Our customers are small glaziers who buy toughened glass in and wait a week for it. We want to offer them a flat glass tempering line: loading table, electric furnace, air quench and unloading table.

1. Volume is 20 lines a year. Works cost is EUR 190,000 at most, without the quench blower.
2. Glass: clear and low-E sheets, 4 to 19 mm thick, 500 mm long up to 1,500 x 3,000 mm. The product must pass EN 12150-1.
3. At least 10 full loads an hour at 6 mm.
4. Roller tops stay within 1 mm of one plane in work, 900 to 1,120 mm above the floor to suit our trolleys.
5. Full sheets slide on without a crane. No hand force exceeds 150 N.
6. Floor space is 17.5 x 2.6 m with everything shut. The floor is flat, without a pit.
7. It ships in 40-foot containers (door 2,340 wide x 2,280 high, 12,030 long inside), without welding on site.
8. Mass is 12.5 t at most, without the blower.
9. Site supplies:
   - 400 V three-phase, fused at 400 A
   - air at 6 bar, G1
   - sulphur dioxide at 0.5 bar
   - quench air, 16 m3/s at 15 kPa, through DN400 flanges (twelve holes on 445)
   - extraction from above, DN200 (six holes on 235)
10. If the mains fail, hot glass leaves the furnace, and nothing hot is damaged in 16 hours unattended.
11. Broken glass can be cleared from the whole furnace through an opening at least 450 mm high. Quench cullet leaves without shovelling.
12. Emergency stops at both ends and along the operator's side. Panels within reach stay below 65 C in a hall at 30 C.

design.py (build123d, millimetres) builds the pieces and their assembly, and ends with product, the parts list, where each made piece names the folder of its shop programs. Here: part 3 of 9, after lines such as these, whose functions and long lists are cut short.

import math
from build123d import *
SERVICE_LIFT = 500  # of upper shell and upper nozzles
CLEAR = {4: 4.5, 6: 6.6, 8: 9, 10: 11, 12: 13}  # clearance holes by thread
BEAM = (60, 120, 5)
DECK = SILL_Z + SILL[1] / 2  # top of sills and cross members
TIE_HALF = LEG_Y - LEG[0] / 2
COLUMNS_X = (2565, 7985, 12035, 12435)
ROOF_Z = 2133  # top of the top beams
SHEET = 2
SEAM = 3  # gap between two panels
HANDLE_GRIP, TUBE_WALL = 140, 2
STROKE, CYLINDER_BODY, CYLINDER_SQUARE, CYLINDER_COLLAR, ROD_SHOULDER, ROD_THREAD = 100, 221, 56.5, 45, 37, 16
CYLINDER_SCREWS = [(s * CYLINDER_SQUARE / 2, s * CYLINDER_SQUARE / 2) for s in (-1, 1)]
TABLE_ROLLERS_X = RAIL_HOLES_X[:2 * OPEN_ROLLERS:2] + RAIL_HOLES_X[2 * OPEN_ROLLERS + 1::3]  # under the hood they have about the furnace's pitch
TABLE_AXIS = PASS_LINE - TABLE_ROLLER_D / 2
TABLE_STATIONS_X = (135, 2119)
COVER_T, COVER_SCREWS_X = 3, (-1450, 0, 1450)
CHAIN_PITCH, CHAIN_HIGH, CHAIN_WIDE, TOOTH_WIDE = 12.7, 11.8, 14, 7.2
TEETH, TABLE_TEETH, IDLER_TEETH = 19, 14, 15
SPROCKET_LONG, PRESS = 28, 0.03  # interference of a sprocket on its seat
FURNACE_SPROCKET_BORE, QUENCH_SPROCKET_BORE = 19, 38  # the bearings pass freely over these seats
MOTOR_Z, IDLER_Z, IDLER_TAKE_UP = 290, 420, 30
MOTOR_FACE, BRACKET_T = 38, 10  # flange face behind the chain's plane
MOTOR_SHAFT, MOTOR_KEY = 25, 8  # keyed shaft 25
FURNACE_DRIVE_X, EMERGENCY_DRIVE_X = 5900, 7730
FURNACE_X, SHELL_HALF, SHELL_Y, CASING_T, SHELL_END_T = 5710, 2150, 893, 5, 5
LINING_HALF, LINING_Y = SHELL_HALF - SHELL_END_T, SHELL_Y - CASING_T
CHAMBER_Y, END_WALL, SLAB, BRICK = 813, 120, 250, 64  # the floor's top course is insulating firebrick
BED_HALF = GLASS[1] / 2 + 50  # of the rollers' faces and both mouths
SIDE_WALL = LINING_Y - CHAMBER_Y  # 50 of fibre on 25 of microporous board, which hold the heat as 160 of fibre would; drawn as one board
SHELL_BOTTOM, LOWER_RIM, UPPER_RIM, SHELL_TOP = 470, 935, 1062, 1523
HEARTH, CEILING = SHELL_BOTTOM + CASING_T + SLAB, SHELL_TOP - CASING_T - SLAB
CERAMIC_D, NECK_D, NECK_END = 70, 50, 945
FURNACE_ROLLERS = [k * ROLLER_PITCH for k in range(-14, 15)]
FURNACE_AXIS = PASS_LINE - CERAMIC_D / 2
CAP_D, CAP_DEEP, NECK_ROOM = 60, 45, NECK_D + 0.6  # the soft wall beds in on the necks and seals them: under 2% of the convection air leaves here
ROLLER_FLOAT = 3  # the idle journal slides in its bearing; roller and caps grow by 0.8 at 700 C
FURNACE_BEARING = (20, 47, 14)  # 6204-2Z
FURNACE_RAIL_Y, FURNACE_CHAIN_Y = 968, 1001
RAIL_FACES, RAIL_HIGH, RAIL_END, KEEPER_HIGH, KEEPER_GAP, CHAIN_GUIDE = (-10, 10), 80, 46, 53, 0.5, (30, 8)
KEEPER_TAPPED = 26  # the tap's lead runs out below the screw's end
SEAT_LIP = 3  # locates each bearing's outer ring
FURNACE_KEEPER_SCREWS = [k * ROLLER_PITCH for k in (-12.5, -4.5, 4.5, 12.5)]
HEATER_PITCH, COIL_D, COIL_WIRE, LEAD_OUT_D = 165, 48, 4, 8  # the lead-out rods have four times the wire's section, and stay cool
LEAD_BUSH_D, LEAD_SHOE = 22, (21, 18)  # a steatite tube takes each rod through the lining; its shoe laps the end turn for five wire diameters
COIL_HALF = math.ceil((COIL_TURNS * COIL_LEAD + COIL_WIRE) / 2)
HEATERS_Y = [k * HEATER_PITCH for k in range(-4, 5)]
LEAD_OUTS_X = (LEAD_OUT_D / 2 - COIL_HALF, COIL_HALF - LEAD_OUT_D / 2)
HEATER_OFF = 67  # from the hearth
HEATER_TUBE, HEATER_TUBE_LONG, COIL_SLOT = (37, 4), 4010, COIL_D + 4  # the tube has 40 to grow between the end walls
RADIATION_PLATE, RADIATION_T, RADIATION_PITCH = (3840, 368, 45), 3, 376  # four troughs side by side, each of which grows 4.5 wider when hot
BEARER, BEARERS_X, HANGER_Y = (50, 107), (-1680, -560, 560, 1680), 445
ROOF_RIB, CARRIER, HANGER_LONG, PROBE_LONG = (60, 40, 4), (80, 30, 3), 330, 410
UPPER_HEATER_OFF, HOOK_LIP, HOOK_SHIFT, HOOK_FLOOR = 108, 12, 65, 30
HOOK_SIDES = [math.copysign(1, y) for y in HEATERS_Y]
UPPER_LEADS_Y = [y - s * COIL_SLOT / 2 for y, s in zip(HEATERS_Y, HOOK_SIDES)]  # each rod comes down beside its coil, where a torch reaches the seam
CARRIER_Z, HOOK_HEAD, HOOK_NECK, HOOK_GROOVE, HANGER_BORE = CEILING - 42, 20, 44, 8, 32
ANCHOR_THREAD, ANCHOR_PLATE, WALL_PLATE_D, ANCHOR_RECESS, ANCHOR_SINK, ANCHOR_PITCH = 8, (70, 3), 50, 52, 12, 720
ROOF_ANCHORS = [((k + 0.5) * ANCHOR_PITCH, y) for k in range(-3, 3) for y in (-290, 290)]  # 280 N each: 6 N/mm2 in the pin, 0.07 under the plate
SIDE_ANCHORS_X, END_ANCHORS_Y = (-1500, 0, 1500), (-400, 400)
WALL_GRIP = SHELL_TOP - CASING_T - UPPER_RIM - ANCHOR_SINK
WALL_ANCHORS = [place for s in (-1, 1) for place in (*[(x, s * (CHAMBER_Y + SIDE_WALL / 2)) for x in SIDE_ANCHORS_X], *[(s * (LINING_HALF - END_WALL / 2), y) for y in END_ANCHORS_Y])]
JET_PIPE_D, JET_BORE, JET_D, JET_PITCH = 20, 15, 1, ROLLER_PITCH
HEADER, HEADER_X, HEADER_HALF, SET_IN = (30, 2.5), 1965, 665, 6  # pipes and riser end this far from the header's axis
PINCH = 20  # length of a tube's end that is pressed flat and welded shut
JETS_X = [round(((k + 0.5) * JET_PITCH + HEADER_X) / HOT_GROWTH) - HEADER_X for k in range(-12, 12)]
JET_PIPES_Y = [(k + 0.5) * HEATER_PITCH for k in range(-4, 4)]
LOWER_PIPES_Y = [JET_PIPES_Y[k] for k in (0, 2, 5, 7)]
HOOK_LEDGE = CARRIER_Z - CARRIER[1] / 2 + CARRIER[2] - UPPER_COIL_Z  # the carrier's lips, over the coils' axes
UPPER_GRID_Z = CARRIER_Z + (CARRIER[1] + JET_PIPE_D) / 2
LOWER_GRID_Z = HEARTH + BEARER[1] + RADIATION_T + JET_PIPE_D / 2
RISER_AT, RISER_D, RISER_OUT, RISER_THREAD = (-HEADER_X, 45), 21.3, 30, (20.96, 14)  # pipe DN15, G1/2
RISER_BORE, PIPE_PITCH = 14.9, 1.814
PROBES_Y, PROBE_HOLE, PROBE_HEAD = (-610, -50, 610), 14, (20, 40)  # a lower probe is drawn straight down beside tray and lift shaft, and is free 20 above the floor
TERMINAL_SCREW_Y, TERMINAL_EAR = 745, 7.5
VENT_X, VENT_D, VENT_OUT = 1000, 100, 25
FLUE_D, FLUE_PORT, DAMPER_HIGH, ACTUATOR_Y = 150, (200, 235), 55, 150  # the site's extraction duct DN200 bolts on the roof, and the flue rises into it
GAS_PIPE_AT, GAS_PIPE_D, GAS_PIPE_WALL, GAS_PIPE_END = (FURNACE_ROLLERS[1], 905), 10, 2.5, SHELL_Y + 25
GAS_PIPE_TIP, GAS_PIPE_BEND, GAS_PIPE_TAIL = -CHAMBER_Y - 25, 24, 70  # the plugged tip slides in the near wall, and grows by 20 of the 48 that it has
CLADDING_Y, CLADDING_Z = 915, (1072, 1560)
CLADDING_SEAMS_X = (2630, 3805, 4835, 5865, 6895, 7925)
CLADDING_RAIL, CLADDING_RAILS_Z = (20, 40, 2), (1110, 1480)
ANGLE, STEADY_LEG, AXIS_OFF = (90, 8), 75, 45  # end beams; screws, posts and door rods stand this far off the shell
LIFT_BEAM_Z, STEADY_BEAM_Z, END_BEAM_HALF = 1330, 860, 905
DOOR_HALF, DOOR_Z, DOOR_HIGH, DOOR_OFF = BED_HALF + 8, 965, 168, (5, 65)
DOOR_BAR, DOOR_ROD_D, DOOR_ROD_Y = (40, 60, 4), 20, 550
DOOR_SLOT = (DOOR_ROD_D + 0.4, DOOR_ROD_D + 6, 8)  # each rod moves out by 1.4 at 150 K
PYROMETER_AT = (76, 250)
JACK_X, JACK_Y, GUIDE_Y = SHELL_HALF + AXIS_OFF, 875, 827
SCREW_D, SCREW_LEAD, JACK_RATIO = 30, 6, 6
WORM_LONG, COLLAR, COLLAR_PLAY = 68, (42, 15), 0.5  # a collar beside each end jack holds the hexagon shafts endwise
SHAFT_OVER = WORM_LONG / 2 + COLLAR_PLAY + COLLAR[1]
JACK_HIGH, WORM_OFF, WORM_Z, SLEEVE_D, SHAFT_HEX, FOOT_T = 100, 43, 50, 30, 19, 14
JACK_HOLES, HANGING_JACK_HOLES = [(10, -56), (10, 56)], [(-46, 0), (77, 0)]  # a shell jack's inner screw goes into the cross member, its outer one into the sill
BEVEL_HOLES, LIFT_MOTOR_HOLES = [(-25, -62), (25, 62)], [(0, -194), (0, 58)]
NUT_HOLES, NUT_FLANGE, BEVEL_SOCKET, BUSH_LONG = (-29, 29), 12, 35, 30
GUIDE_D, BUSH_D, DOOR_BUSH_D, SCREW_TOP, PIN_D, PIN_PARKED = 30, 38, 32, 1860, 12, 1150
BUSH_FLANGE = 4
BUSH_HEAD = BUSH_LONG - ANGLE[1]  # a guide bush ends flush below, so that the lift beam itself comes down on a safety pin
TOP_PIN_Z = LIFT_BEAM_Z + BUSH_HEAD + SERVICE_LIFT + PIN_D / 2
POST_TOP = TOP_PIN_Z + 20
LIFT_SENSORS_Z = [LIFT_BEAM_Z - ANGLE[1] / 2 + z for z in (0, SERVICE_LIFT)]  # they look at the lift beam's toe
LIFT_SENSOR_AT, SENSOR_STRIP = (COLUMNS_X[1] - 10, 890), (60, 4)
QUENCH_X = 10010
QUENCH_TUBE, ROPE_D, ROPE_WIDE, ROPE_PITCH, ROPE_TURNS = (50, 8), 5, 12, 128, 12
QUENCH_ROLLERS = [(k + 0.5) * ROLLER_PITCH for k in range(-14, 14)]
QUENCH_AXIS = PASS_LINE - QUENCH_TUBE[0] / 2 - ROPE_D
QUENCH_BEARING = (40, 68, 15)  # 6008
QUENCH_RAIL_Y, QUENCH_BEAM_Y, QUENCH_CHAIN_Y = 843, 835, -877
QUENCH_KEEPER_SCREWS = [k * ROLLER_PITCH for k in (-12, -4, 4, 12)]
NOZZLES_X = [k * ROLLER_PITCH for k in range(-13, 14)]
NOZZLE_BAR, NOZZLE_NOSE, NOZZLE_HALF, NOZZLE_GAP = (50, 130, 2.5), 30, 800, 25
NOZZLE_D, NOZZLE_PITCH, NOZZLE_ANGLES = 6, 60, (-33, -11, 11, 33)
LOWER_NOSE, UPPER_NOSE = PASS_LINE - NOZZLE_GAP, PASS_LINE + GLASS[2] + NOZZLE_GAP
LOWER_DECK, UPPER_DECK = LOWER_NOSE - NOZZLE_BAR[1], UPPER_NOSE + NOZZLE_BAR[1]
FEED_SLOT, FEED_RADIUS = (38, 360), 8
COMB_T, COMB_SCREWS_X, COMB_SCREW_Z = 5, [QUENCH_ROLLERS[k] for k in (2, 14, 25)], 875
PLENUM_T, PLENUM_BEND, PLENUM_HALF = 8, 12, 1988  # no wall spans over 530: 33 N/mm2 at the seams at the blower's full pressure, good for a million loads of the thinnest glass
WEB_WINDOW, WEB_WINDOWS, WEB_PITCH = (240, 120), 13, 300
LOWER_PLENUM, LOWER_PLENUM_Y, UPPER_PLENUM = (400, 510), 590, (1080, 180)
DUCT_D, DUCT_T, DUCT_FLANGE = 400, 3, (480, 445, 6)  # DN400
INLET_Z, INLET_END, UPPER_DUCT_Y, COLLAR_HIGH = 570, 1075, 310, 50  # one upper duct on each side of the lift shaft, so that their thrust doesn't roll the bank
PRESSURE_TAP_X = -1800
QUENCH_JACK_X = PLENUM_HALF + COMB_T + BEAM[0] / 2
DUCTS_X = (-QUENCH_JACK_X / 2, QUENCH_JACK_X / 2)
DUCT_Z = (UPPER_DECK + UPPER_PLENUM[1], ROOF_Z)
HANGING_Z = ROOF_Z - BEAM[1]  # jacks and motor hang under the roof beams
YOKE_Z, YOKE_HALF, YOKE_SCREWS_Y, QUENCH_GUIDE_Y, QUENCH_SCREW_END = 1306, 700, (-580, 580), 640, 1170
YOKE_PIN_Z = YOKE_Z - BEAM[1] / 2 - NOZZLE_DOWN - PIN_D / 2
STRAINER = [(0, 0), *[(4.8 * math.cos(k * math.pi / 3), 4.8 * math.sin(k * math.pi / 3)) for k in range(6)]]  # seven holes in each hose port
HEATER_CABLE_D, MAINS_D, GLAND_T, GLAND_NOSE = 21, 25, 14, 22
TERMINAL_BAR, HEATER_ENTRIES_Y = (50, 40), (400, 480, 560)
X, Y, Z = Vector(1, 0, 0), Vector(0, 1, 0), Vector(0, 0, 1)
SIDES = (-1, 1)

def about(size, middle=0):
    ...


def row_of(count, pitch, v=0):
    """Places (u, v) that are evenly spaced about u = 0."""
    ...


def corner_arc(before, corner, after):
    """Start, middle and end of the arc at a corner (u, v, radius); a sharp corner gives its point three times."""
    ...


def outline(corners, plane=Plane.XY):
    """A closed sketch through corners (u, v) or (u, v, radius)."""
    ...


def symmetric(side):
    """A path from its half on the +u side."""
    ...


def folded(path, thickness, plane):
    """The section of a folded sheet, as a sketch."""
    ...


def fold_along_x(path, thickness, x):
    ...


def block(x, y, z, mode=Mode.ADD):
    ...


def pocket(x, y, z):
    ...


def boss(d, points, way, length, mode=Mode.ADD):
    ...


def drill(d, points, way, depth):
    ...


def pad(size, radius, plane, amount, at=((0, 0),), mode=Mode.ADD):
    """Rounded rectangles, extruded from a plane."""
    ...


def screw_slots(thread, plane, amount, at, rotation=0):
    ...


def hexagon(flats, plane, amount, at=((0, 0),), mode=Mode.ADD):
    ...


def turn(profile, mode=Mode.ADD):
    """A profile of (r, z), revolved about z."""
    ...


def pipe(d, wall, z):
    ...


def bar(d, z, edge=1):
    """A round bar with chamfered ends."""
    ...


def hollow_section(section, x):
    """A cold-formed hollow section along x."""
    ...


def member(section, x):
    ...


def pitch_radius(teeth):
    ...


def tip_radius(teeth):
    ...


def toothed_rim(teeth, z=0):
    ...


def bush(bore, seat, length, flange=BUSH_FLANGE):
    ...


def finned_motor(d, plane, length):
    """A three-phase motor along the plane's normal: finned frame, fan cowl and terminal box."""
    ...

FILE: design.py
def sprocket(bore, hub):
    """The teeth are centred on z = 0; the hub points to -z."""
    with BuildPart() as piece:
        toothed_rim(TEETH)
        boss(hub, [(0, 0, TOOTH_WIDE / 2)], -Z, SPROCKET_LONG)
        drill(bore, [(0, 0, TOOTH_WIDE / 2)], -Z, SPROCKET_LONG)
        hexagon(4, Plane.YZ.offset(hub / 2), -4, [(0, TOOTH_WIDE / 2 - SPROCKET_LONG + 8)], Mode.SUBTRACT)  # socket of the set screw M8, which lies flush
    return piece.part


def make_motor_sprocket():
    with BuildPart() as piece:
        add(sprocket(MOTOR_SHAFT - PRESS, 60))
        pocket((0, MOTOR_SHAFT / 2 + 3.3), about(MOTOR_KEY), about(2 * SPROCKET_LONG))
    return piece.part


def make_furnace_sprocket():
    """Its nose stops on the journal's step, and holds the bearing's inner ring against the cap's shoulder."""
    nose = FURNACE_CHAIN_Y - FURNACE_RAIL_Y - FURNACE_BEARING[2] / 2 - 0.1
    with BuildPart() as piece:
        add(sprocket(FURNACE_SPROCKET_BORE, 38))
        pipe(FURNACE_SPROCKET_BORE + 8, 4, (-nose, 0))
    return piece.part


def make_quench_sprocket():
    return sprocket(QUENCH_SPROCKET_BORE, 60)


def make_idler_sprocket():
    with BuildPart() as piece:
        toothed_rim(IDLER_TEETH)
        Cylinder(20, 12)
        Hole(8.03)
    return piece.part


def make_idler_pin():
    face = BRACKET_T - MOTOR_FACE
    with BuildPart() as piece:
        turn([(0, face - 25), (6, face - 25), (6, face), (14, face), (14, -6.1), (8, -6.1), (8, 6.1), (7.6, 6.1), (7.6, 7.2), (8, 7.2), (8, 10), (7, 11), (0, 11)])
    return piece.part


def make_idler_clip():
    with BuildPart() as piece:
        pipe(21, 2.9, (6.15, 7.15))  # DIN 471, 16 x 1
        pocket((0, 11), about(2), (6, 8))
    return piece.part


def chain_loop(wheels, out):
    """The sketch inside a line that lies out beyond the pitch line. wheels: (x, z, pitch radius) clockwise, negative outside the loop."""
    runs = []
    for (x0, z0, r0), (x1, z1, r1) in zip(wheels, wheels[1:] + wheels[:1]):
        span = Vector(x1 - x0, z1 - z0)
        normal = span.normalized().rotate(Axis.Z, math.degrees(math.acos((r0 - r1) / span.length)))
        runs.append((Vector(x0, z0) + normal * (r0 + out), Vector(x1, z1) + normal * (r1 + out)))
    with BuildSketch(Plane.XZ) as loop:
        with BuildLine():
            for (start, end), following in zip(runs, runs[1:] + runs[:1]):
                Line(start, end)
                TangentArc(end, following[0], tangent=end - start)
        make_face()
    return loop.sketch


def chain(rollers, axis, teeth, motors, idler):
    """One chain runs over the tops of all roller sprockets. Its links are drawn as a band"""
    wheels = [(x, axis, pitch_radius(teeth)) for x in (rollers[0], rollers[-1])]
    wheels += [(x, MOTOR_Z, pitch_radius(TEETH)) for x in motors] + [(idler, IDLER_Z, -pitch_radius(IDLER_TEETH))]
    inside = TOOTH_WIDE + 0.5
    with BuildPart() as piece:
        extrude(chain_loop(wheels, CHAIN_HIGH / 2), amount=CHAIN_WIDE / 2, both=True)
        extrude(chain_loop(wheels, -CHAIN_HIGH / 2), amount=CHAIN_WIDE / 2, both=True, mode=Mode.SUBTRACT)
        for places, z, count in ((rollers, axis, teeth), (motors, MOTOR_Z, TEETH), ([idler], IDLER_Z, IDLER_TEETH)):
            drill(2 * tip_radius(count) + 0.1, [(x, -inside / 2, z) for x in places], Y, inside)
    return piece.part


def make_table_chain():
    return chain(TABLE_ROLLERS_X, TABLE_AXIS, TABLE_TEETH, [TABLE_STATIONS_X[1]], TABLE_STATIONS_X[1])


def make_furnace_chain():
    drive = FURNACE_DRIVE_X - FURNACE_X
    return chain(FURNACE_ROLLERS, FURNACE_AXIS, TEETH, [EMERGENCY_DRIVE_X - FURNACE_X, drive], drive)


def make_quench_chain():
    drive = COLUMNS_X[2] - QUENCH_X
    return chain(QUENCH_ROLLERS, QUENCH_AXIS, TEETH, [drive], drive - IDLER_TAKE_UP)


def bearing_bar(rollers, size, z, hole, screws, depth):
    """One half of a split housing for a whole row of bearings, whose middles lie on the x axis. Each seat has a lip on the +y side."""
    _, seat, wide = size
    with BuildPart() as piece:
        block(about(2 * (rollers[-1] + RAIL_END)), RAIL_FACES, z)
        drill(seat, [(x, wide / 2, 0) for x in rollers], -Y, 2 * wide)
        drill(seat - 2 * SEAT_LIP, [(x, 0, 0) for x in rollers], Y, RAIL_FACES[1])
        drill(hole, [(x, 0, z[1]) for x in screws], -Z, depth)
    return piece.part


def make_furnace_bearing_rail():
    return bearing_bar(FURNACE_ROLLERS, FURNACE_BEARING, (-RAIL_HIGH, 0), 8, FURNACE_KEEPER_SCREWS, KEEPER_TAPPED)


def make_furnace_bearing_keeper():
    return bearing_bar(FURNACE_ROLLERS, FURNACE_BEARING, (KEEPER_GAP, KEEPER_HIGH), CLEAR[8], FURNACE_KEEPER_SCREWS, KEEPER_HIGH)


def make_quench_bearing_rail():
    return bearing_bar(QUENCH_ROLLERS, QUENCH_BEARING, (-RAIL_HIGH, 0), 8, QUENCH_KEEPER_SCREWS, KEEPER_TAPPED)


def make_quench_bearing_keeper():
    return bearing_bar(QUENCH_ROLLERS, QUENCH_BEARING, (KEEPER_GAP, KEEPER_HIGH), CLEAR[8], QUENCH_KEEPER_SCREWS, KEEPER_HIGH)


def make_furnace_chain_guide():
    """A strip along the keeper that holds the chain down on the sprockets."""
    wide, thick = CHAIN_GUIDE
    with BuildPart() as piece:
        block(about(2 * FURNACE_ROLLERS[-1]), (RAIL_FACES[1], RAIL_FACES[1] + wide), (KEEPER_HIGH - thick, KEEPER_HIGH))
    return piece.part


def make_quench_chain_guide():
    """Holds the chain down; its skirt keeps fingers from the sprockets."""
    top = KEEPER_HIGH - CHAIN_GUIDE[1] + COVER_T
    with BuildPart() as piece:
        fold_along_x([(RAIL_FACES[1], top), (50, top, COVER_T), (50, -RAIL_HIGH)], COVER_T, about(2 * (QUENCH_ROLLERS[-1] + RAIL_END)))
    return piece.part


def bearing(bore, outside, width):
    with BuildPart() as piece:
        pipe(outside, (outside - bore) / 2, (0, width))
    return piece.part


def make_furnace_bearing():
    return bearing(*FURNACE_BEARING)


def make_quench_bearing():
    return bearing(*QUENCH_BEARING)


# ======== Furnace


def make_ceramic_roller():
    """Fused silica, ground true to the journals of its stainless end caps. The driven end points to +z."""
    journal, seat, bearing_face = FURNACE_BEARING[0] / 2, (FURNACE_SPROCKET_BORE + PRESS) / 2, FURNACE_RAIL_Y - FURNACE_BEARING[2] / 2
    idle_end, step, driven_end = FURNACE_RAIL_Y + RAIL_FACES[1], bearing_face + FURNACE_BEARING[2] + 0.1, FURNACE_CHAIN_Y + 6
    capped = [(CERAMIC_D / 2, BED_HALF), (NECK_D / 2, BED_HALF + 10), (NECK_D / 2, NECK_END - CAP_DEEP), (CAP_D / 2, NECK_END - CAP_DEEP),
              (CAP_D / 2, NECK_END + 8), (CAP_D / 2 - 2, NECK_END + 10), (13, NECK_END + 10)]
    driven = [(13, bearing_face - 0.1), (journal, bearing_face - 0.1), (journal, step), (seat, step), (seat, driven_end - 1), (seat - 1, driven_end), (0, driven_end)]
    idle = [(13, bearing_face - ROLLER_FLOAT), (journal, bearing_face - ROLLER_FLOAT), (journal, idle_end - 1), (journal - 1, idle_end), (0, idle_end)]
    with BuildPart() as piece:
        turn([(r, -z) for r, z in (capped + idle)[::-1]] + capped + driven)
    return piece.part


def service_holes(z, depth, probe, leads=HEATERS_Y):
    """For the heaters' lead-out rods, thermocouples and the convection riser, through floor or roof; z is the outer face."""
    drill(LEAD_BUSH_D + 2, [(x, y, z) for x in LEAD_OUTS_X for y in leads], -Z, depth)
    drill(probe, [(0, y, z) for y in PROBES_Y], -Z, depth)
    drill(RISER_D + 0.2, [(*RISER_AT, z)], -Z, depth)


def casing(deep, leads=HEATERS_Y):
    """A tray whose outer face lies on z = 0 and whose sides point to -z."""
    fold_along_x([(-SHELL_Y, -deep), (-SHELL_Y, 0, CASING_T), (SHELL_Y, 0, CASING_T), (SHELL_Y, -deep)], CASING_T, about(2 * LINING_HALF))
    service_holes(0, CASING_T, 12, leads)
    drill(6, [(x, s * TERMINAL_SCREW_Y, 0) for x in LEAD_OUTS_X for s in SIDES], -Z, CASING_T)


def roof_holes(depth, anchor):
    drill(CLEAR[10], [(x, s * HANGER_Y, 0) for x in BEARERS_X for s in SIDES], -Z, depth)
    drill(VENT_D + 0.2, [(VENT_X, 0, 0)], -Z, depth)
    drill(anchor, [(*place, 0) for place in ROOF_ANCHORS + WALL_ANCHORS], -Z, depth)


def make_lower_casing():
    with BuildPart() as piece:
        casing(LOWER_RIM - SHELL_BOTTOM)
        drill(GAS_PIPE_D + 0.2, [(GAS_PIPE_AT[0], -SHELL_Y, SHELL_BOTTOM - GAS_PIPE_AT[1])], Y, CASING_T)
    return piece.part


def make_upper_casing():
    with BuildPart() as piece:
        casing(SHELL_TOP - UPPER_RIM, UPPER_LEADS_Y)
        roof_holes(CASING_T, ANCHOR_THREAD)
    return piece.part


def plate(x, y, z):
    with BuildPart() as piece:
        block(x, y, z)
    return piece.part


def make_lower_shell_end():
    """Its cheeks close the mouth on both sides of the door."""
    with BuildPart() as piece:
        block(about(SHELL_END_T), about(2 * SHELL_Y), (0, UPPER_RIM - SHELL_BOTTOM - 1))
        pocket(about(SHELL_END_T), about(2 * BED_HALF), (LOWER_RIM - SHELL_BOTTOM, UPPER_RIM - SHELL_BOTTOM))
    return piece.part


def make_upper_shell_end():
    return plate(about(SHELL_END_T), about(2 * SHELL_Y), (0, SHELL_TOP - UPPER_RIM))


def lining_slab(thick, leads=HEATERS_Y):
    """Layers of board with staggered joints, drawn as one slab"""
    edge = CASING_T
    extrude(outline([(-LINING_Y, -thick), (-LINING_Y, -edge), (edge - LINING_Y, 0), (LINING_Y - edge, 0), (LINING_Y, -edge), (LINING_Y, -thick)], Plane.YZ), amount=LINING_HALF, both=True)
    service_holes(0, thick, 10, leads)


def make_floor_lining():
    with BuildPart() as piece:
        lining_slab(SLAB - BRICK)
    return piece.part


def make_hearth_course():
    """Insulating firebricks, which bear scraping out cullet. Their joints aren't drawn"""
    with BuildPart() as piece:
        block(about(2 * LINING_HALF), about(2 * LINING_Y), (-BRICK, 0))
        service_holes(0, BRICK, 10)
    return piece.part


def make_roof_lining():
    with BuildPart() as piece:
        lining_slab(SLAB, UPPER_LEADS_Y)
        roof_holes(SLAB, CLEAR[ANCHOR_THREAD])
    return piece.part


def necked_wall(z):
    """A side wall that closes round the rollers' necks, whose axes lie on z = 0."""
    block(about(2 * LINING_HALF), about(SIDE_WALL), z)
    drill(NECK_ROOM, [(x, -SIDE_WALL / 2, 0) for x in FURNACE_ROLLERS], Y, SIDE_WALL)


def make_lower_side_lining():
    with BuildPart() as piece:
        necked_wall((HEARTH - FURNACE_AXIS, 0))
        drill(GAS_PIPE_D + 0.2, [(GAS_PIPE_AT[0], -SIDE_WALL / 2, GAS_PIPE_AT[1] - FURNACE_AXIS)], Y, SIDE_WALL)
    return piece.part


def make_insulating_shoe():
    with BuildPart() as piece:
        necked_wall((0, UPPER_RIM - FURNACE_AXIS))
    return piece.part


def make_lower_end_lining():
    return plate(about(END_WALL), about(2 * CHAMBER_Y), (0, LOWER_RIM - HEARTH))


def hung_wall(x, y, anchors):
    """The anchors' plates are sunk into its rim."""
    with BuildPart() as piece:
        block(x, y, (0, CEILING - UPPER_RIM))
        drill(CLEAR[ANCHOR_THREAD], anchors, Z, CEILING - UPPER_RIM)
        drill(ANCHOR_RECESS, anchors, Z, ANCHOR_SINK)
    return piece.part


def make_upper_side_lining():
    return hung_wall(about(2 * LINING_HALF), about(SIDE_WALL), [(x, 0, 0) for x in SIDE_ANCHORS_X])


def make_upper_end_lining():
    return hung_wall(about(END_WALL), about(2 * CHAMBER_Y), [(0, y, 0) for y in END_ANCHORS_Y])


def make_roof_rib():
    with BuildPart() as piece:
        hollow_section(ROOF_RIB, about(2 * LINING_Y - 20))
        drill(10, [(s * HANGER_Y, 0, -ROOF_RIB[1] / 2) for s in SIDES], Z, ROOF_RIB[1])
        drill(20, [(s * (LINING_Y - 60), -ROOF_RIB[0] / 2, 0) for s in SIDES], Y, ROOF_RIB[0])  # for shackles
    return piece.part


def make_heater_coil():
    """The turns are drawn as the plain sleeve that they fill"""
    return tube(COIL_D, COIL_WIRE, (0, 2 * COIL_HALF))


def make_heater_tube():
    with BuildPart() as piece:
        pipe(*HEATER_TUBE, about(HEATER_TUBE_LONG))
    return piece.part


def make_heater_bearer():
    wide, high = BEARER
    with BuildPart() as piece:
        block(about(wide), about(2 * CHAMBER_Y - 10), (0, high))
        with BuildSketch(Plane.YZ):
            with Locations(*[(y, high) for y in HEATERS_Y]):
                SlotOverall(2 * (high - HEATER_OFF) + COIL_D, COIL_SLOT, rotation=90)
        extrude(amount=wide, both=True, mode=Mode.SUBTRACT)
    return piece.part


def hook_rooms():
    """For each upper element its seat, the way over the lip and the way down, as corners (y, z, radius)."""
    half, floor = COIL_SLOT / 2, -COIL_D / 2
    top = floor + HOOK_LIP + COIL_SLOT
    rooms = [(0, 0, floor), (0, HOOK_SHIFT, floor + HOOK_LIP), (HOOK_SHIFT, HOOK_SHIFT, floor - HOOK_FLOOR - COIL_SLOT)]
    spans = [(*sorted((y + s * (start - half), y + s * (end + half))), low) for y, s in zip(HEATERS_Y, HOOK_SIDES) for start, end, low in rooms]
    return [[(y, z, COIL_D / 2) for y, z in ((left, low), (right, low), (right, top), (left, top))] for left, right, low in spans]


def make_hook_bearer():
    """A row of hook bricks, whose heads slide into the carrier; the coils' axes lie on z = 0. Their joints aren't drawn"""
    across = about(2 * CHAMBER_Y - 40)
    with BuildPart() as piece:
        block(about(BRICK), across, (-COIL_D / 2 - HOOK_FLOOR, HOOK_LEDGE + HOOK_HEAD))
        for s in SIDES:
            pocket((s * HOOK_NECK / 2, s * BRICK / 2), across, (HOOK_LEDGE - HOOK_GROOVE, HOOK_LEDGE))
        for room in hook_rooms():
            extrude(outline(room, Plane.YZ), amount=BRICK, both=True, mode=Mode.SUBTRACT)
        with Locations(*[(0, s * HANGER_Y) for s in SIDES]):
            Hole(HANGER_BORE / 2)
    return piece.part


def make_bearer_carrier():
    """A slotted rail that hangs on two bolts, and carries a row of hook bricks and the jet pipes; 7 N/mm2 in bending."""
    with BuildPart() as piece:
        hollow_section(CARRIER, about(2 * CHAMBER_Y - 30))
        pocket(about(2 * CHAMBER_Y), about(HOOK_NECK + 2), (-CARRIER[1], 0))
        drill(CLEAR[10], [(s * HANGER_Y, 0, 0) for s in SIDES], Z, CARRIER[1])
    return piece.part


def lining_anchor(lining, plate_d):
    """Its plate bears the lining on z = 0; its tip screws into the casing."""
    with BuildPart() as piece:
        boss(ANCHOR_THREAD, [(0, 0, 0)], -Z, lining + CASING_T + 2)
        boss(plate_d, [(0, 0, 0)], Z, ANCHOR_PLATE[1])
        hexagon(13, Plane.XY, 8)
    return piece.part


def make_roof_anchor():
    return lining_anchor(SLAB, ANCHOR_PLATE[0])


def make_wall_anchor():
    return lining_anchor(WALL_GRIP, WALL_PLATE_D)


def make_hanger_bolt():
    with BuildPart() as piece:
        boss(10, [(0, 0, 0)], -Z, HANGER_LONG)
        boss(30, [(0, 0, 0)], Z, 3)
        hexagon(16, Plane.XY, 9)
    return piece.part


def lead_out_bar(leads, off, past):
    """Its nine rods reach through the lining, to past the coils' tops; each ends in a hollowed shoe that is welded to a coil's closed end turns."""
    coils = CASING_T + SLAB + off
    reach = coils - COIL_D / 2 + past
    with BuildPart() as piece:
        block(about(TERMINAL_BAR[0]), about(2 * TERMINAL_SCREW_Y - 30), (0, TERMINAL_BAR[1]))
        block(about(TERMINAL_BAR[0]), about(2 * TERMINAL_SCREW_Y + 24), (0, TERMINAL_EAR))
        boss(LEAD_BUSH_D, [(0, y, 0) for y in leads], -Z, CASING_T + SLAB)
        boss(LEAD_OUT_D, [(0, y, 0) for y in leads], -Z, reach)
        boss(LEAD_SHOE[0], [(0, y, -reach) for y in leads], Z, LEAD_SHOE[1])
        drill(COIL_D, [(-LEAD_SHOE[0], y, -coils) for y in HEATERS_Y], X, 2 * LEAD_SHOE[0])
        screw_slots(6, Plane.XY, TERMINAL_EAR, [(0, s * TERMINAL_SCREW_Y) for s in SIDES], 90)
    return piece.part


def make_star_point_bar():
    return lead_out_bar(HEATERS_Y, HEATER_OFF, COIL_WIRE)


def make_upper_star_point_bar():
    return lead_out_bar(UPPER_LEADS_Y, UPPER_HEATER_OFF, COIL_D / 2 + LEAD_SHOE[1])  # the shoes lie below the coils' axes, so that an element lifts off them


def with_glands(lead_outs):
    with BuildPart() as piece:
        add(lead_outs)
        hexagon(34, Plane.YZ.offset(-TERMINAL_BAR[0] / 2), -GLAND_NOSE, [(y, TERMINAL_BAR[1] / 2) for y in HEATER_ENTRIES_Y])  # cable glands M32
    return piece.part


def make_terminal_bar():
    return with_glands(make_star_point_bar())


def make_upper_terminal_bar():
    return with_glands(make_upper_star_point_bar())


def make_radiation_plate():
    """Lies on the lower bearers and keeps broken glass off the heaters. With its folded sides it bears 4 N/mm2, and sags 0.2 when hot."""
    long, wide, high = RADIATION_PLATE
    with BuildPart() as piece:
        fold_along_x(symmetric([(wide / 2, 0, 4), (wide / 2, high)])[::-1], RADIATION_T, about(long))
        drill(PROBE_HOLE, [(0, -y % RADIATION_PITCH - RADIATION_PITCH / 2, 0) for y in PROBES_Y], Z, RADIATION_T)  # any trough fits over any thermocouple
    return piece.part

def pinched_tube(d, wall, x, shut):
    """A tube along x; the ends named in shut (-1, 1) are pressed flat."""
    wide, taper = math.pi * (d - wall) / 2 + wall, 1.2 * d
    start, end = (place - s * (PINCH + taper) * (s in shut) for s, place in zip(SIDES, x))
    boss(d, [(start, 0, 0)], X, end - start)
    for s, root in zip(SIDES, (start, end)):
        if s in shut:
            with BuildSketch(Plane.YZ.offset(root)) as round_:
                Circle(d / 2)
            with BuildSketch(Plane.YZ.offset(root + s * taper)) as flat:
                SlotOverall(wide, 2 * wall)
            loft([round_.sketch, flat.sketch])
            extrude(flat.sketch, amount=s * PINCH)
    drill(d - 2 * wall, [(start, 0, 0)], X, end - start)


def make_jet_pipe():
    """Its shut end lies free, and grows by 50 when hot."""
    with BuildPart() as piece:
        pinched_tube(JET_PIPE_D, (JET_PIPE_D - JET_BORE) / 2, (SET_IN - HEADER_X, COIL_HALF), [1])
        drill(JET_D, [(x, 0, 0) for x in JETS_X], -Z, JET_PIPE_D)
    return piece.part


def header(pipes):
    """The jet pipes are set into its +y side, the riser into its top."""
    with BuildPart() as piece:
        pinched_tube(*HEADER, about(2 * HEADER_HALF), SIDES)
        drill(JET_PIPE_D, [(y, 0, 0) for y in pipes], Y, HEADER[0])
        drill(RISER_D, [(-RISER_AT[1], 0, 0)], Z, HEADER[0])
    return piece.part


def make_upper_header():
    return header(JET_PIPES_Y)


def make_lower_header():
    return header(LOWER_PIPES_Y)


def tube(d, wall, z):
    with BuildPart() as piece:
        pipe(d, wall, z)
    return piece.part


def riser(length):
    d, long = RISER_THREAD
    with BuildPart() as piece:
        turn([(RISER_BORE / 2, 0), (d / 2 - 1.2, 0), (d / 2, -1.2), (d / 2, -long - 3), (RISER_D / 2, -long - 4), (RISER_D / 2, -length), (RISER_BORE / 2, -length)])
    return piece.part


def make_upper_riser():
    return riser(SHELL_TOP + RISER_OUT - UPPER_GRID_Z - SET_IN)


def make_lower_riser():
    return riser(LOWER_GRID_Z - SET_IN - SHELL_BOTTOM + RISER_OUT)


def make_convection_valve():
    with BuildPart() as piece:
        pad((50, 70), 5, Plane.XY, 55)
        boss(42, [(0, 35, 30)], Y, 60)  # coil
        drill(RISER_THREAD[0], [(0, 0, 0)], Z, RISER_THREAD[1] + 3)
        drill(14, [(0, 0, 0)], Z, 42)
        drill(14, [(0, -32, 35)], Y, 37)
        drill(4, [(u, -35, 35 + v) for u, v in STRAINER], Y, 4)
    return piece.part


def make_thermocouple():
    with BuildPart() as piece:
        turn([(0, -PROBE_LONG), (4, -PROBE_LONG), (4, -CASING_T), (6, -CASING_T), (6, 16), (0, 16)])
        bar(PROBE_HEAD[0], (16, PROBE_HEAD[1]))
        hexagon(19, Plane.XY, 10)
    return piece.part


def make_vent_stack():
    return tube(VENT_D, TUBE_WALL, (CEILING - SHELL_TOP - VENT_OUT, 0))


def make_vent_damper():
    with BuildPart() as piece:
        turn([(VENT_D / 2, -18), (62, -18), (62, DAMPER_HIGH), (VENT_D / 2 - 2, DAMPER_HIGH), (VENT_D / 2 - 2, 0), (VENT_D / 2, 0)])
        boss(VENT_D - 12, [(0, 0, 27)], Z, 2)  # blade
        boss(10, [(0, -60, 28)], Y, ACTUATOR_Y + 30)
        block(about(110), about(70, ACTUATOR_Y), (0, 56))  # rotary actuator, stood off from the heat
    return piece.part


def make_flue_pipe():
    """Stands on the damper, and ends flush with the roof. The extraction draws cool air from the hood round it."""
    bore, top = VENT_D / 2 - TUBE_WALL, ROOF_Z + SHEET - SHELL_TOP - VENT_OUT - DAMPER_HIGH
    with BuildPart() as piece:
        turn([(bore, 0), (62, 0), (62, -15), (FLUE_D / 2, -15), (FLUE_D / 2, top), (bore, top)])
    return piece.part


def make_gas_pipe():
    """Cemented in the far wall only. Outside it turns toward the entry, where the hose's union takes it."""
    bend = [(p.X, p.Y) for p in corner_arc((0, GAS_PIPE_TIP), (0, GAS_PIPE_END, GAS_PIPE_BEND), (-GAS_PIPE_TAIL, GAS_PIPE_END))]
    with BuildPart() as piece:
        with BuildLine(Plane.XZ):
            Line((0, GAS_PIPE_TIP), bend[0])
            ThreePointArc(*bend)
            Line(bend[2], (-GAS_PIPE_TAIL, GAS_PIPE_END))
        with BuildSketch(Plane.XY.offset(GAS_PIPE_TIP)):
            Circle(GAS_PIPE_D / 2)
            Circle(GAS_PIPE_D / 2 - GAS_PIPE_WALL, mode=Mode.SUBTRACT)
        sweep()
        drill(JET_D, [(0, 0, k * JET_PITCH) for k in range(-4, 5)], -Y, GAS_PIPE_D)
    return piece.part


def make_gas_pipe_plug():
    with BuildPart() as piece:
        boss(GAS_PIPE_D - 1, [(0, 0, 0)], -Z, SHEET)
    return piece.part


def make_cladding_rail():
    return member(CLADDING_RAIL, (5, FURNACE_X + SHELL_HALF - CLADDING_SEAMS_X[0]))


def cladding(length, top=CLADDING_Z[1], deep=16):
    with BuildPart() as piece:
        fold_along_x([(deep, CLADDING_Z[0]), (0, CLADDING_Z[0], 3), (0, top, 3), (deep, top)], SHEET, (SEAM / 2, length - SEAM / 2))
    return piece.part


def make_entry_cladding():
    return cladding(CLADDING_SEAMS_X[1] - CLADDING_SEAMS_X[0])


def make_shell_cladding():
    return cladding(CLADDING_SEAMS_X[2] - CLADDING_SEAMS_X[1])


def make_far_cladding():
    return cladding(LINING_HALF, SHELL_TOP - 20, CLADDING_Y - SHELL_Y)


def shell_angle(leg, wall):
    """An angle across a shell's end, which lies on x = 0; its top lies on z = 0."""
    extrude(outline([(0, 0), (leg, 0), (leg, -wall), (wall, -wall), (wall, -leg), (0, -leg)], Plane.XZ), amount=END_BEAM_HALF, both=True)


def make_steady_beam():
    with BuildPart() as piece:
        shell_angle(STEADY_LEG, ANGLE[1])
        drill(BUSH_D, [(AXIS_OFF, s * JACK_Y, 0) for s in SIDES], -Z, ANGLE[1])
        drill(GUIDE_D, [(AXIS_OFF, s * GUIDE_Y, 0) for s in SIDES], -Z, ANGLE[1])
    return piece.part


def make_lift_beam():
    with BuildPart() as piece:
        shell_angle(*ANGLE)
        for d, y in ((SCREW_D + 4, JACK_Y), (BUSH_D, GUIDE_Y), (DOOR_BUSH_D, DOOR_ROD_Y)):
            drill(d, [(AXIS_OFF, s * y, 0) for s in SIDES], -Z, ANGLE[1])
        drill(8, [(AXIS_OFF + u, s * JACK_Y, 0) for u in NUT_HOLES for s in SIDES], -Z, ANGLE[1])
        drill(CYLINDER_COLLAR + 0.2, [(AXIS_OFF, 0, 0)], -Z, ANGLE[1])  # ISO mounting 63
        drill(CLEAR[8], [(AXIS_OFF + u, v, 0) for u, v in CYLINDER_SCREWS], -Z, ANGLE[1])
        drill(18, [(*PYROMETER_AT, 0)], -Z, ANGLE[1])  # sensor M18
    return piece.part


def make_pyrometer():
    with BuildPart() as piece:
        bar(18, (-25, 80))
        hexagon(22, Plane.XY, 5)
    return piece.part


def make_door_pan():
    near, far = DOOR_OFF
    with BuildPart() as piece:
        extrude(folded([(near, DOOR_HIGH), (far, DOOR_HIGH, 2), (far, 0, 2), (near, 0)], SHEET, Plane.XZ), amount=DOOR_HALF, both=True)
    return piece.part


def make_door_board():
    back, top = DOOR_OFF[1] - SHEET, DOOR_HIGH - SHEET
    with BuildPart() as piece:
        extrude(outline([(1, SHEET), (back - 2, SHEET), (back, SHEET + 2), (back, top - 2), (back - 2, top), (1, top)], Plane.XZ), amount=DOOR_HALF, both=True)
    return piece.part


def make_door_bar():
    with BuildPart() as piece:
        hollow_section(DOOR_BAR, about(2 * DOOR_ROD_Y + 100))
        drill(ROD_THREAD, [(0, 0, DOOR_BAR[1] / 2)], -Z, DOOR_BAR[2])  # rod thread M16x1.5
    return piece.part


def make_door_rod():
    with BuildPart() as piece:
        bar(DOOR_ROD_D, (0, 160))
    return piece.part


def plain_door_bush():
    return bush(DOOR_ROD_D - 1, DOOR_BUSH_D, 20)


def make_door_bush():
    """Slotted across the line, so that the warm door can grow either way from its cylinder."""
    with BuildPart() as piece:
        add(plain_door_bush())
        pad(DOOR_SLOT[:2], DOOR_SLOT[2], Plane.XY.offset(BUSH_FLANGE), -BUSH_LONG, mode=Mode.SUBTRACT)
    return piece.part


def make_door_sill():
    """A row of firebricks on the steady beam, which the door shuts onto."""
    return plate((0, DOOR_OFF[1]), about(2 * DOOR_HALF), (0, DOOR_Z - STEADY_BEAM_Z - 0.5))


# ======== Lifts


def make_guide_post():
    with BuildPart() as piece:
        bar(GUIDE_D, (-ANGLE[1], POST_TOP - STEADY_BEAM_Z))
        raised = LIFT_BEAM_Z + SERVICE_LIFT - ANGLE[1] - PIN_D / 2 - 1
        drill(PIN_D + 0.1, [(-GUIDE_D / 2, 0, z - STEADY_BEAM_Z) for z in (PIN_PARKED, raised, TOP_PIN_Z)], X, GUIDE_D)
    return piece.part


def make_safety_pin():
    with BuildPart() as piece:
        bar(PIN_D, about(GUIDE_D + 22))
        boss(8, [(0, -15, GUIDE_D / 2 + 4.1)], Y, 30)  # T handle
        with Locations(*[(0, y, -GUIDE_D / 2 - 1) for y in about(PIN_D - 2.6)]):  # sprung balls
            Sphere(2.5)
    return piece.part


def make_guide_bush():
    return bush(GUIDE_D, BUSH_D, ANGLE[1], BUSH_HEAD)


def make_yoke_bush():
    return bush(GUIDE_D, BUSH_D, BEAM[1])


def make_quench_guide_post():
    with BuildPart() as piece:
        bar(GUIDE_D, (QUENCH_SCREW_END - HANGING_Z, 0))
        drill(PIN_D + 0.1, [(-GUIDE_D / 2, 0, YOKE_PIN_Z + z - HANGING_Z) for z in (0, SERVICE_LIFT)], X, GUIDE_D)
    return piece.part


def make_sensor_strip():
    """Welded edge-on to a column; the sensors' faces look along -x."""
    wide, thick = SENSOR_STRIP
    with BuildPart() as piece:
        block((-thick, 0), (TIE_HALF - wide, TIE_HALF), (LIFT_SENSORS_Z[0] - 30, LIFT_SENSORS_Z[1] + 30))
        drill(18, [(0, LIFT_SENSOR_AT[1], z) for z in LIFT_SENSORS_Z], -X, thick)  # sensor M18
    return piece.part


def make_lift_sensor():
    with BuildPart() as piece:
        turn([(0, -21), (9, -21), (9, 30), (6, 30), (6, 42), (0, 42)])
        hexagon(24, Plane.XY, 4)
    return piece.part


def jack_housing(foot_x, foot_y, holes):
    """Stands on z = 0; the screw runs along z, the worm along y."""
    with BuildPart() as piece:
        block((-33, 64), about(WORM_LONG), (0, 80))
        block(foot_x, foot_y, (0, FOOT_T))
        boss(60, [(0, 0, 0)], Z, JACK_HIGH)
        drill(55, [(0, 0, WORM_Z - 15.1)], Z, 30.2)
        drill(SCREW_D + 0.1, [(0, 0, 15)], Z, JACK_HIGH)
        drill(SLEEVE_D + 0.1, [(WORM_OFF, -34, WORM_Z)], Y, 68)
        drill(SLEEVE_D + 2, [(WORM_OFF, -20.1, WORM_Z)], Y, 40.2)
        drill(CLEAR[10], [(*hole, 0) for hole in holes], Z, FOOT_T)
    return piece.part


def make_shell_jack():
    return jack_housing((-16, 64), about(136), JACK_HOLES)


def make_quench_jack():
    return jack_housing((-58, 89), about(68), HANGING_JACK_HOLES)


def jack_screw(length):
    with BuildPart() as piece:
        bar(SCREW_D, (16, length), 2)
        boss(54, [(0, 0, WORM_Z - 15)], Z, 30)  # worm wheel
    return piece.part


def make_shell_jack_screw():
    return jack_screw(SCREW_TOP - DECK)


def make_quench_jack_screw():
    return jack_screw(HANGING_Z - QUENCH_SCREW_END)


def hexagon_bore(z):
    hexagon(SHAFT_HEX + 0.1, Plane.XY.offset(z[0]), z[1] - z[0], mode=Mode.SUBTRACT)


def make_jack_worm():
    with BuildPart() as piece:
        Cylinder(SLEEVE_D / 2, WORM_LONG)
        Cylinder(SLEEVE_D / 2 + 0.8, 40)
        hexagon_bore(about(WORM_LONG))
    return piece.part


def make_jack_nut():
    """The flange bears the load on z = 0."""
    with BuildPart() as piece:
        pad((50, 72), 14, Plane.XY, -NUT_FLANGE)
        boss(42, [(0, 0, 0)], -Z, 50)
        drill(SCREW_D + 0.1, [(0, 0, 0)], -Z, 50)
        drill(CLEAR[8], [(0, y, 0) for y in NUT_HOLES], -Z, NUT_FLANGE)
    return piece.part


def make_bevel_box():
    """Stands on z = 0; the hollow output runs along y, the input comes from +x."""
    with BuildPart() as piece:
        block((-42, 70), about(96), (0, 2 * WORM_Z - 6))
        block(about(84), about(150), (0, FOOT_T))
        pocket((-33, 42.1), about(72.2), about(66, WORM_Z))
        drill(SLEEVE_D + 0.1, [(0, -48, WORM_Z)], Y, 96)
        drill(SLEEVE_D + 0.1, [(0, 0, WORM_Z)], X, 70)
        drill(CLEAR[10], [(*hole, 0) for hole in BEVEL_HOLES], Z, FOOT_T)
    return piece.part


def make_bevel_output():
    radius = SLEEVE_D / 2
    with BuildPart() as piece:
        turn([(0, -48), (radius, -48), (radius, -36), (18, -36), (18, -32), (radius, -32), (radius, 20.3), (20, 20.3), (30, 30.3), (24, 36), (radius, 36), (radius, 48), (0, 48)])
        hexagon_bore(about(96))
    return piece.part


def make_bevel_input():
    radius = SLEEVE_D / 2
    with BuildPart() as piece:
        turn([(0, 20.3), (20, 20.3), (30, 30.3), (24, 42), (radius, 42), (radius, 70.1), (18, 70.1), (18, 78), (0, 78)])
        hexagon_bore((BEVEL_SOCKET, 78))
    return piece.part


def hexagon_shaft(length):
    with BuildPart() as piece:
        hexagon(SHAFT_HEX, Plane.XY.offset(-length / 2), length)
    return piece.part


def make_lift_cross_shaft():
    return hexagon_shaft(2 * (JACK_Y + SHAFT_OVER))


def make_shell_lift_shaft():
    return hexagon_shaft(2 * (JACK_X - WORM_OFF - BEVEL_SOCKET))


def make_quench_lift_shaft():
    return hexagon_shaft(2 * QUENCH_JACK_X + WORM_LONG)


def make_shaft_collar():
    """A screw across its slit draws it shut on the shaft."""
    d, wide = COLLAR
    with BuildPart() as piece:
        bar(d, (-wide, 0))
        hexagon(SHAFT_HEX, Plane.XY, -wide, mode=Mode.SUBTRACT)
        pocket(about(2), (0, d), (-wide, 0))
        boss(6, [(-2, 15, -wide / 2)], X, 4)
        hexagon(5, Plane.YZ.offset(8), d, [(15, -wide / 2)], Mode.SUBTRACT)
    return piece.part


def make_lift_motor():
    """Stands on z = 0; the hollow shaft runs along x, and the motor lies beside it."""
    with BuildPart() as piece:
        extrude(outline([(44, 0), (44, 110, 30), (-180, 140, 50), (-180, 0)], Plane.YZ), amount=39, both=True)
        block(about(60), (-208, 72), (0, FOOT_T))
        finned_motor(138, Plane((39, -105, 72), x_dir=-Y, z_dir=X), 300)
        drill(SLEEVE_D + 0.1, [(-39, 0, WORM_Z)], X, 78)
        drill(61, [(-12.1, 0, WORM_Z)], X, 24.2)
        drill(CLEAR[10], [(*hole, 0) for hole in LIFT_MOTOR_HOLES], Z, FOOT_T)
    return piece.part


def make_lift_motor_sleeve():
    with BuildPart() as piece:
        Cylinder(SLEEVE_D / 2, 78)
        Cylinder(30, 24)
        hexagon_bore(about(78))
    return piece.part


# ======== Quench


def make_quench_roller():
    """The driven end points to +z."""
    outer, bore, seat = QUENCH_TUBE[0] / 2, QUENCH_TUBE[0] / 2 - QUENCH_TUBE[1], QUENCH_BEARING[0] / 2
    shoulder, idle, driven = QUENCH_RAIL_Y - QUENCH_BEARING[2] / 2 - 0.3, QUENCH_RAIL_Y + 9, 6 - QUENCH_CHAIN_Y
    hub = (QUENCH_SPROCKET_BORE + PRESS) / 2
    with BuildPart() as piece:
        turn([(bore, -idle - 1), (seat - 1, -idle - 1), (seat, -idle), (seat, -shoulder), (outer, -shoulder), (outer, shoulder), (seat, shoulder),
              (seat, idle - 1), (hub, idle + 0.5), (hub, driven - 1), (hub - 0.5, driven), (bore, driven)])
    return piece.part


def make_aramid_rope():
    """A helix round the roller. Its flanks are flat over each eighth of a turn"""
    radius, arcs = QUENCH_TUBE[0] / 2, 8
    rise = radius * ROPE_PITCH / (math.tau * (radius + ROPE_D / 2))
    with BuildPart() as arc:
        with BuildSketch(Plane.XZ.rotated((0, 0, -180 / arcs))):
            with Locations((radius + ROPE_D / 2, 0)):
                Rectangle(ROPE_D, ROPE_PITCH)
        revolve(axis=Axis.Z, revolution_arc=360 / arcs)
        band = [(u * radius, u * rise + v * ROPE_WIDE / 2) for u, v in ((-1, -1), (1, -1), (1, 1), (-1, 1))]
        extrude(outline(band, Plane.YZ), amount=2 * radius, dir=X, mode=Mode.INTERSECT)
    with BuildPart() as piece:
        with Locations(*[Pos(0, 0, ((k + 0.5) / arcs - ROPE_TURNS / 2) * ROPE_PITCH) * Rot(0, 0, 360 * (k + 0.5) / arcs) for k in range(arcs * ROPE_TURNS)]):
            add(arc.part)
    return piece.part


def nozzle_section(inset):
    """The extrusion's outline, or with its wall as inset the hollow; the nose lies on z = 0."""
    half, nose, back = NOZZLE_BAR[0] / 2 - inset, NOZZLE_NOSE - inset, inset - NOZZLE_BAR[1]
    cheek = math.sqrt(nose**2 - half**2) - NOZZLE_NOSE
    with BuildSketch(Plane.XZ) as section:
        with BuildLine():
            ThreePointArc((-half, cheek), (0, -inset), (half, cheek))
            Polyline((half, cheek), (half, back), (-half, back), (-half, cheek))
        make_face()
        fillet(section.vertices(), 1)
    return section.sketch


def nozzle_bar(feed):
    """An extrusion along y whose nose points to +z; feed is the middle of the slot in its back."""
    _, high, wall = NOZZLE_BAR
    with BuildPart() as piece:
        extrude(nozzle_section(0), amount=NOZZLE_HALF, both=True)
        extrude(nozzle_section(wall), amount=NOZZLE_HALF, both=True, mode=Mode.SUBTRACT)
        for row, angle in enumerate(NOZZLE_ANGLES):
            way = Z.rotate(Axis.Y, angle)
            start = Vector(0, (row % 2 - 0.5) * NOZZLE_PITCH / 2, -NOZZLE_NOSE) + way * (NOZZLE_NOSE + 0.1)
            drill(NOZZLE_D, [start + Y * (k * NOZZLE_PITCH) for k in range(-12, 13)], -way, 2 * wall)
        pad(FEED_SLOT, FEED_RADIUS, Plane.XY.offset(-high), wall, [(0, feed)], Mode.SUBTRACT)
    return piece.part


def make_lower_nozzle_bar():
    return nozzle_bar(LOWER_PLENUM_Y)


def make_upper_nozzle_bar():
    return nozzle_bar(0)


def make_nozzle_comb():
    """Closes the ends of a bank's bars."""
    with BuildPart() as piece:
        block(about(2 * PLENUM_HALF), about(COMB_T), (-NOZZLE_BAR[1], 0))
        pad((80, 160), 20, Plane.XZ.offset(-COMB_T / 2), COMB_T, [(x, 0) for x in QUENCH_ROLLERS[1:-1]], Mode.SUBTRACT)
        screw_slots(8, Plane.XZ.offset(-COMB_T / 2), COMB_T, [(x, COMB_SCREW_Z - LOWER_NOSE) for x in COMB_SCREWS_X])
    return piece.part


def feed_slots():
    """The bars stand on z = 0, each over its slot."""
    pad(FEED_SLOT, FEED_RADIUS, Plane.XY, -PLENUM_T, [(x, 0) for x in NOZZLES_X], Mode.SUBTRACT)


def make_lower_plenum_deck():
    """Deck and near wall; the plenum is floor and far wall."""
    half, deep = LOWER_PLENUM[0] / 2, LOWER_PLENUM[1]
    with BuildPart() as piece:
        fold_along_x([(-half, PLENUM_T - deep), (-half, 0, PLENUM_BEND), (half, 0)], PLENUM_T, about(2 * PLENUM_HALF))
        feed_slots()
    return piece.part


def make_upper_plenum_deck():
    with BuildPart() as piece:
        block(about(2 * PLENUM_HALF), about(UPPER_PLENUM[0]), (-PLENUM_T, 0))
        feed_slots()
    return piece.part


def make_lower_plenum():
    half, deep = LOWER_PLENUM[0] / 2, LOWER_PLENUM[1]
    with BuildPart() as piece:
        fold_along_x([(half, -PLENUM_T), (half, -deep, PLENUM_BEND), (-half, -deep)], PLENUM_T, about(2 * PLENUM_HALF))
        drill(DUCT_D - 2 * DUCT_T, [(x, half, INLET_Z - LOWER_DECK) for x in DUCTS_X], -Y, PLENUM_T)
        drill(12, [(PRESSURE_TAP_X, half, INLET_Z - LOWER_DECK)], -Y, PLENUM_T)  # M12x1
    return piece.part


def make_pressure_transmitter():
    with BuildPart() as piece:
        turn([(2, 0), (2, -10), (6, -10), (6, 0), (9, 0), (11, 10), (11, 52), (6, 52), (6, 64), (0, 64), (0, 0)])
        hexagon(24, Plane.XY, 10)
    return piece.part


def make_upper_plenum():
    half, deep = UPPER_PLENUM[0] / 2, UPPER_PLENUM[1]
    with BuildPart() as piece:
        fold_along_x([(half, -PLENUM_T), (half, -deep, PLENUM_BEND), (-half, -deep, PLENUM_BEND), (-half, -PLENUM_T)], PLENUM_T, about(2 * PLENUM_HALF))
        drill(DUCT_D - 2 * DUCT_T, [(x, -s * UPPER_DUCT_Y, -UPPER_PLENUM[1]) for s, x in zip(SIDES, DUCTS_X)], Z, PLENUM_T)
    return piece.part


def make_plenum_web():
    """Ties the upper plenum's roof to its deck; the air crosses through its windows."""
    with BuildPart() as piece:
        block(about(2 * PLENUM_HALF), about(PLENUM_T), about(UPPER_PLENUM[1] - 2 * PLENUM_T))
        pad(WEB_WINDOW, 30, Plane.XZ.offset(-PLENUM_T / 2), PLENUM_T, row_of(WEB_WINDOWS, WEB_PITCH), Mode.SUBTRACT)
    return piece.part


def make_lower_plenum_end():
    return plate(about(COMB_T), about(LOWER_PLENUM[0]), (-LOWER_PLENUM[1], 0))


def make_upper_plenum_end():
    with BuildPart() as piece:
        block(about(COMB_T), about(2 * YOKE_SCREWS_Y[-1] + 40), (0, UPPER_PLENUM[1]))
        drill(CLEAR[10], [(-COMB_T / 2, y, YOKE_Z - UPPER_DECK) for y in YOKE_SCREWS_Y], X, COMB_T)
    return piece.part


def make_quench_yoke():
    with BuildPart() as piece:
        hollow_section(BEAM, about(2 * YOKE_HALF))
        drill(SCREW_D + 4, [(0, 0, -BEAM[1] / 2)], Z, BEAM[1])
        drill(BUSH_D, [(QUENCH_GUIDE_Y, 0, -BEAM[1] / 2)], Z, BEAM[1])
        drill(8, [(y, 0, -BEAM[1] / 2) for y in NUT_HOLES], Z, BEAM[2])
        drill(10, [(y, -BEAM[0] / 2, 0) for y in YOKE_SCREWS_Y], Y, BEAM[2])
    return piece.part


def make_inlet_duct():
    return tube(DUCT_D, DUCT_T, (LOWER_PLENUM_Y + LOWER_PLENUM[0] / 2 - INLET_END, -DUCT_FLANGE[2]))


def make_inlet_flange():
    rim, circle, thick = DUCT_FLANGE
    with BuildPart() as piece:
        pipe(rim, (rim - DUCT_D) / 2 + DUCT_T, (-thick, 0))
        with PolarLocations(circle / 2, 12, 15):
            Hole(CLEAR[10] / 2)
    return piece.part


def make_duct_collar():
    return tube(DUCT_D, DUCT_T, (0, COLLAR_HIGH))


def make_flexible_duct():
    """Coated fabric, which folds between its hoops."""
    hoops, length = 12, DUCT_Z[1] - DUCT_Z[0]
    with BuildPart() as piece:
        pipe(DUCT_D + 3, 1.5, (0, length))
        for k in range(hoops):
            pipe(DUCT_D + 15, 7.5, about(4, COLLAR_HIGH + (k + 0.5) * (length - 2 * COLLAR_HIGH) / hoops))
    return piece.part
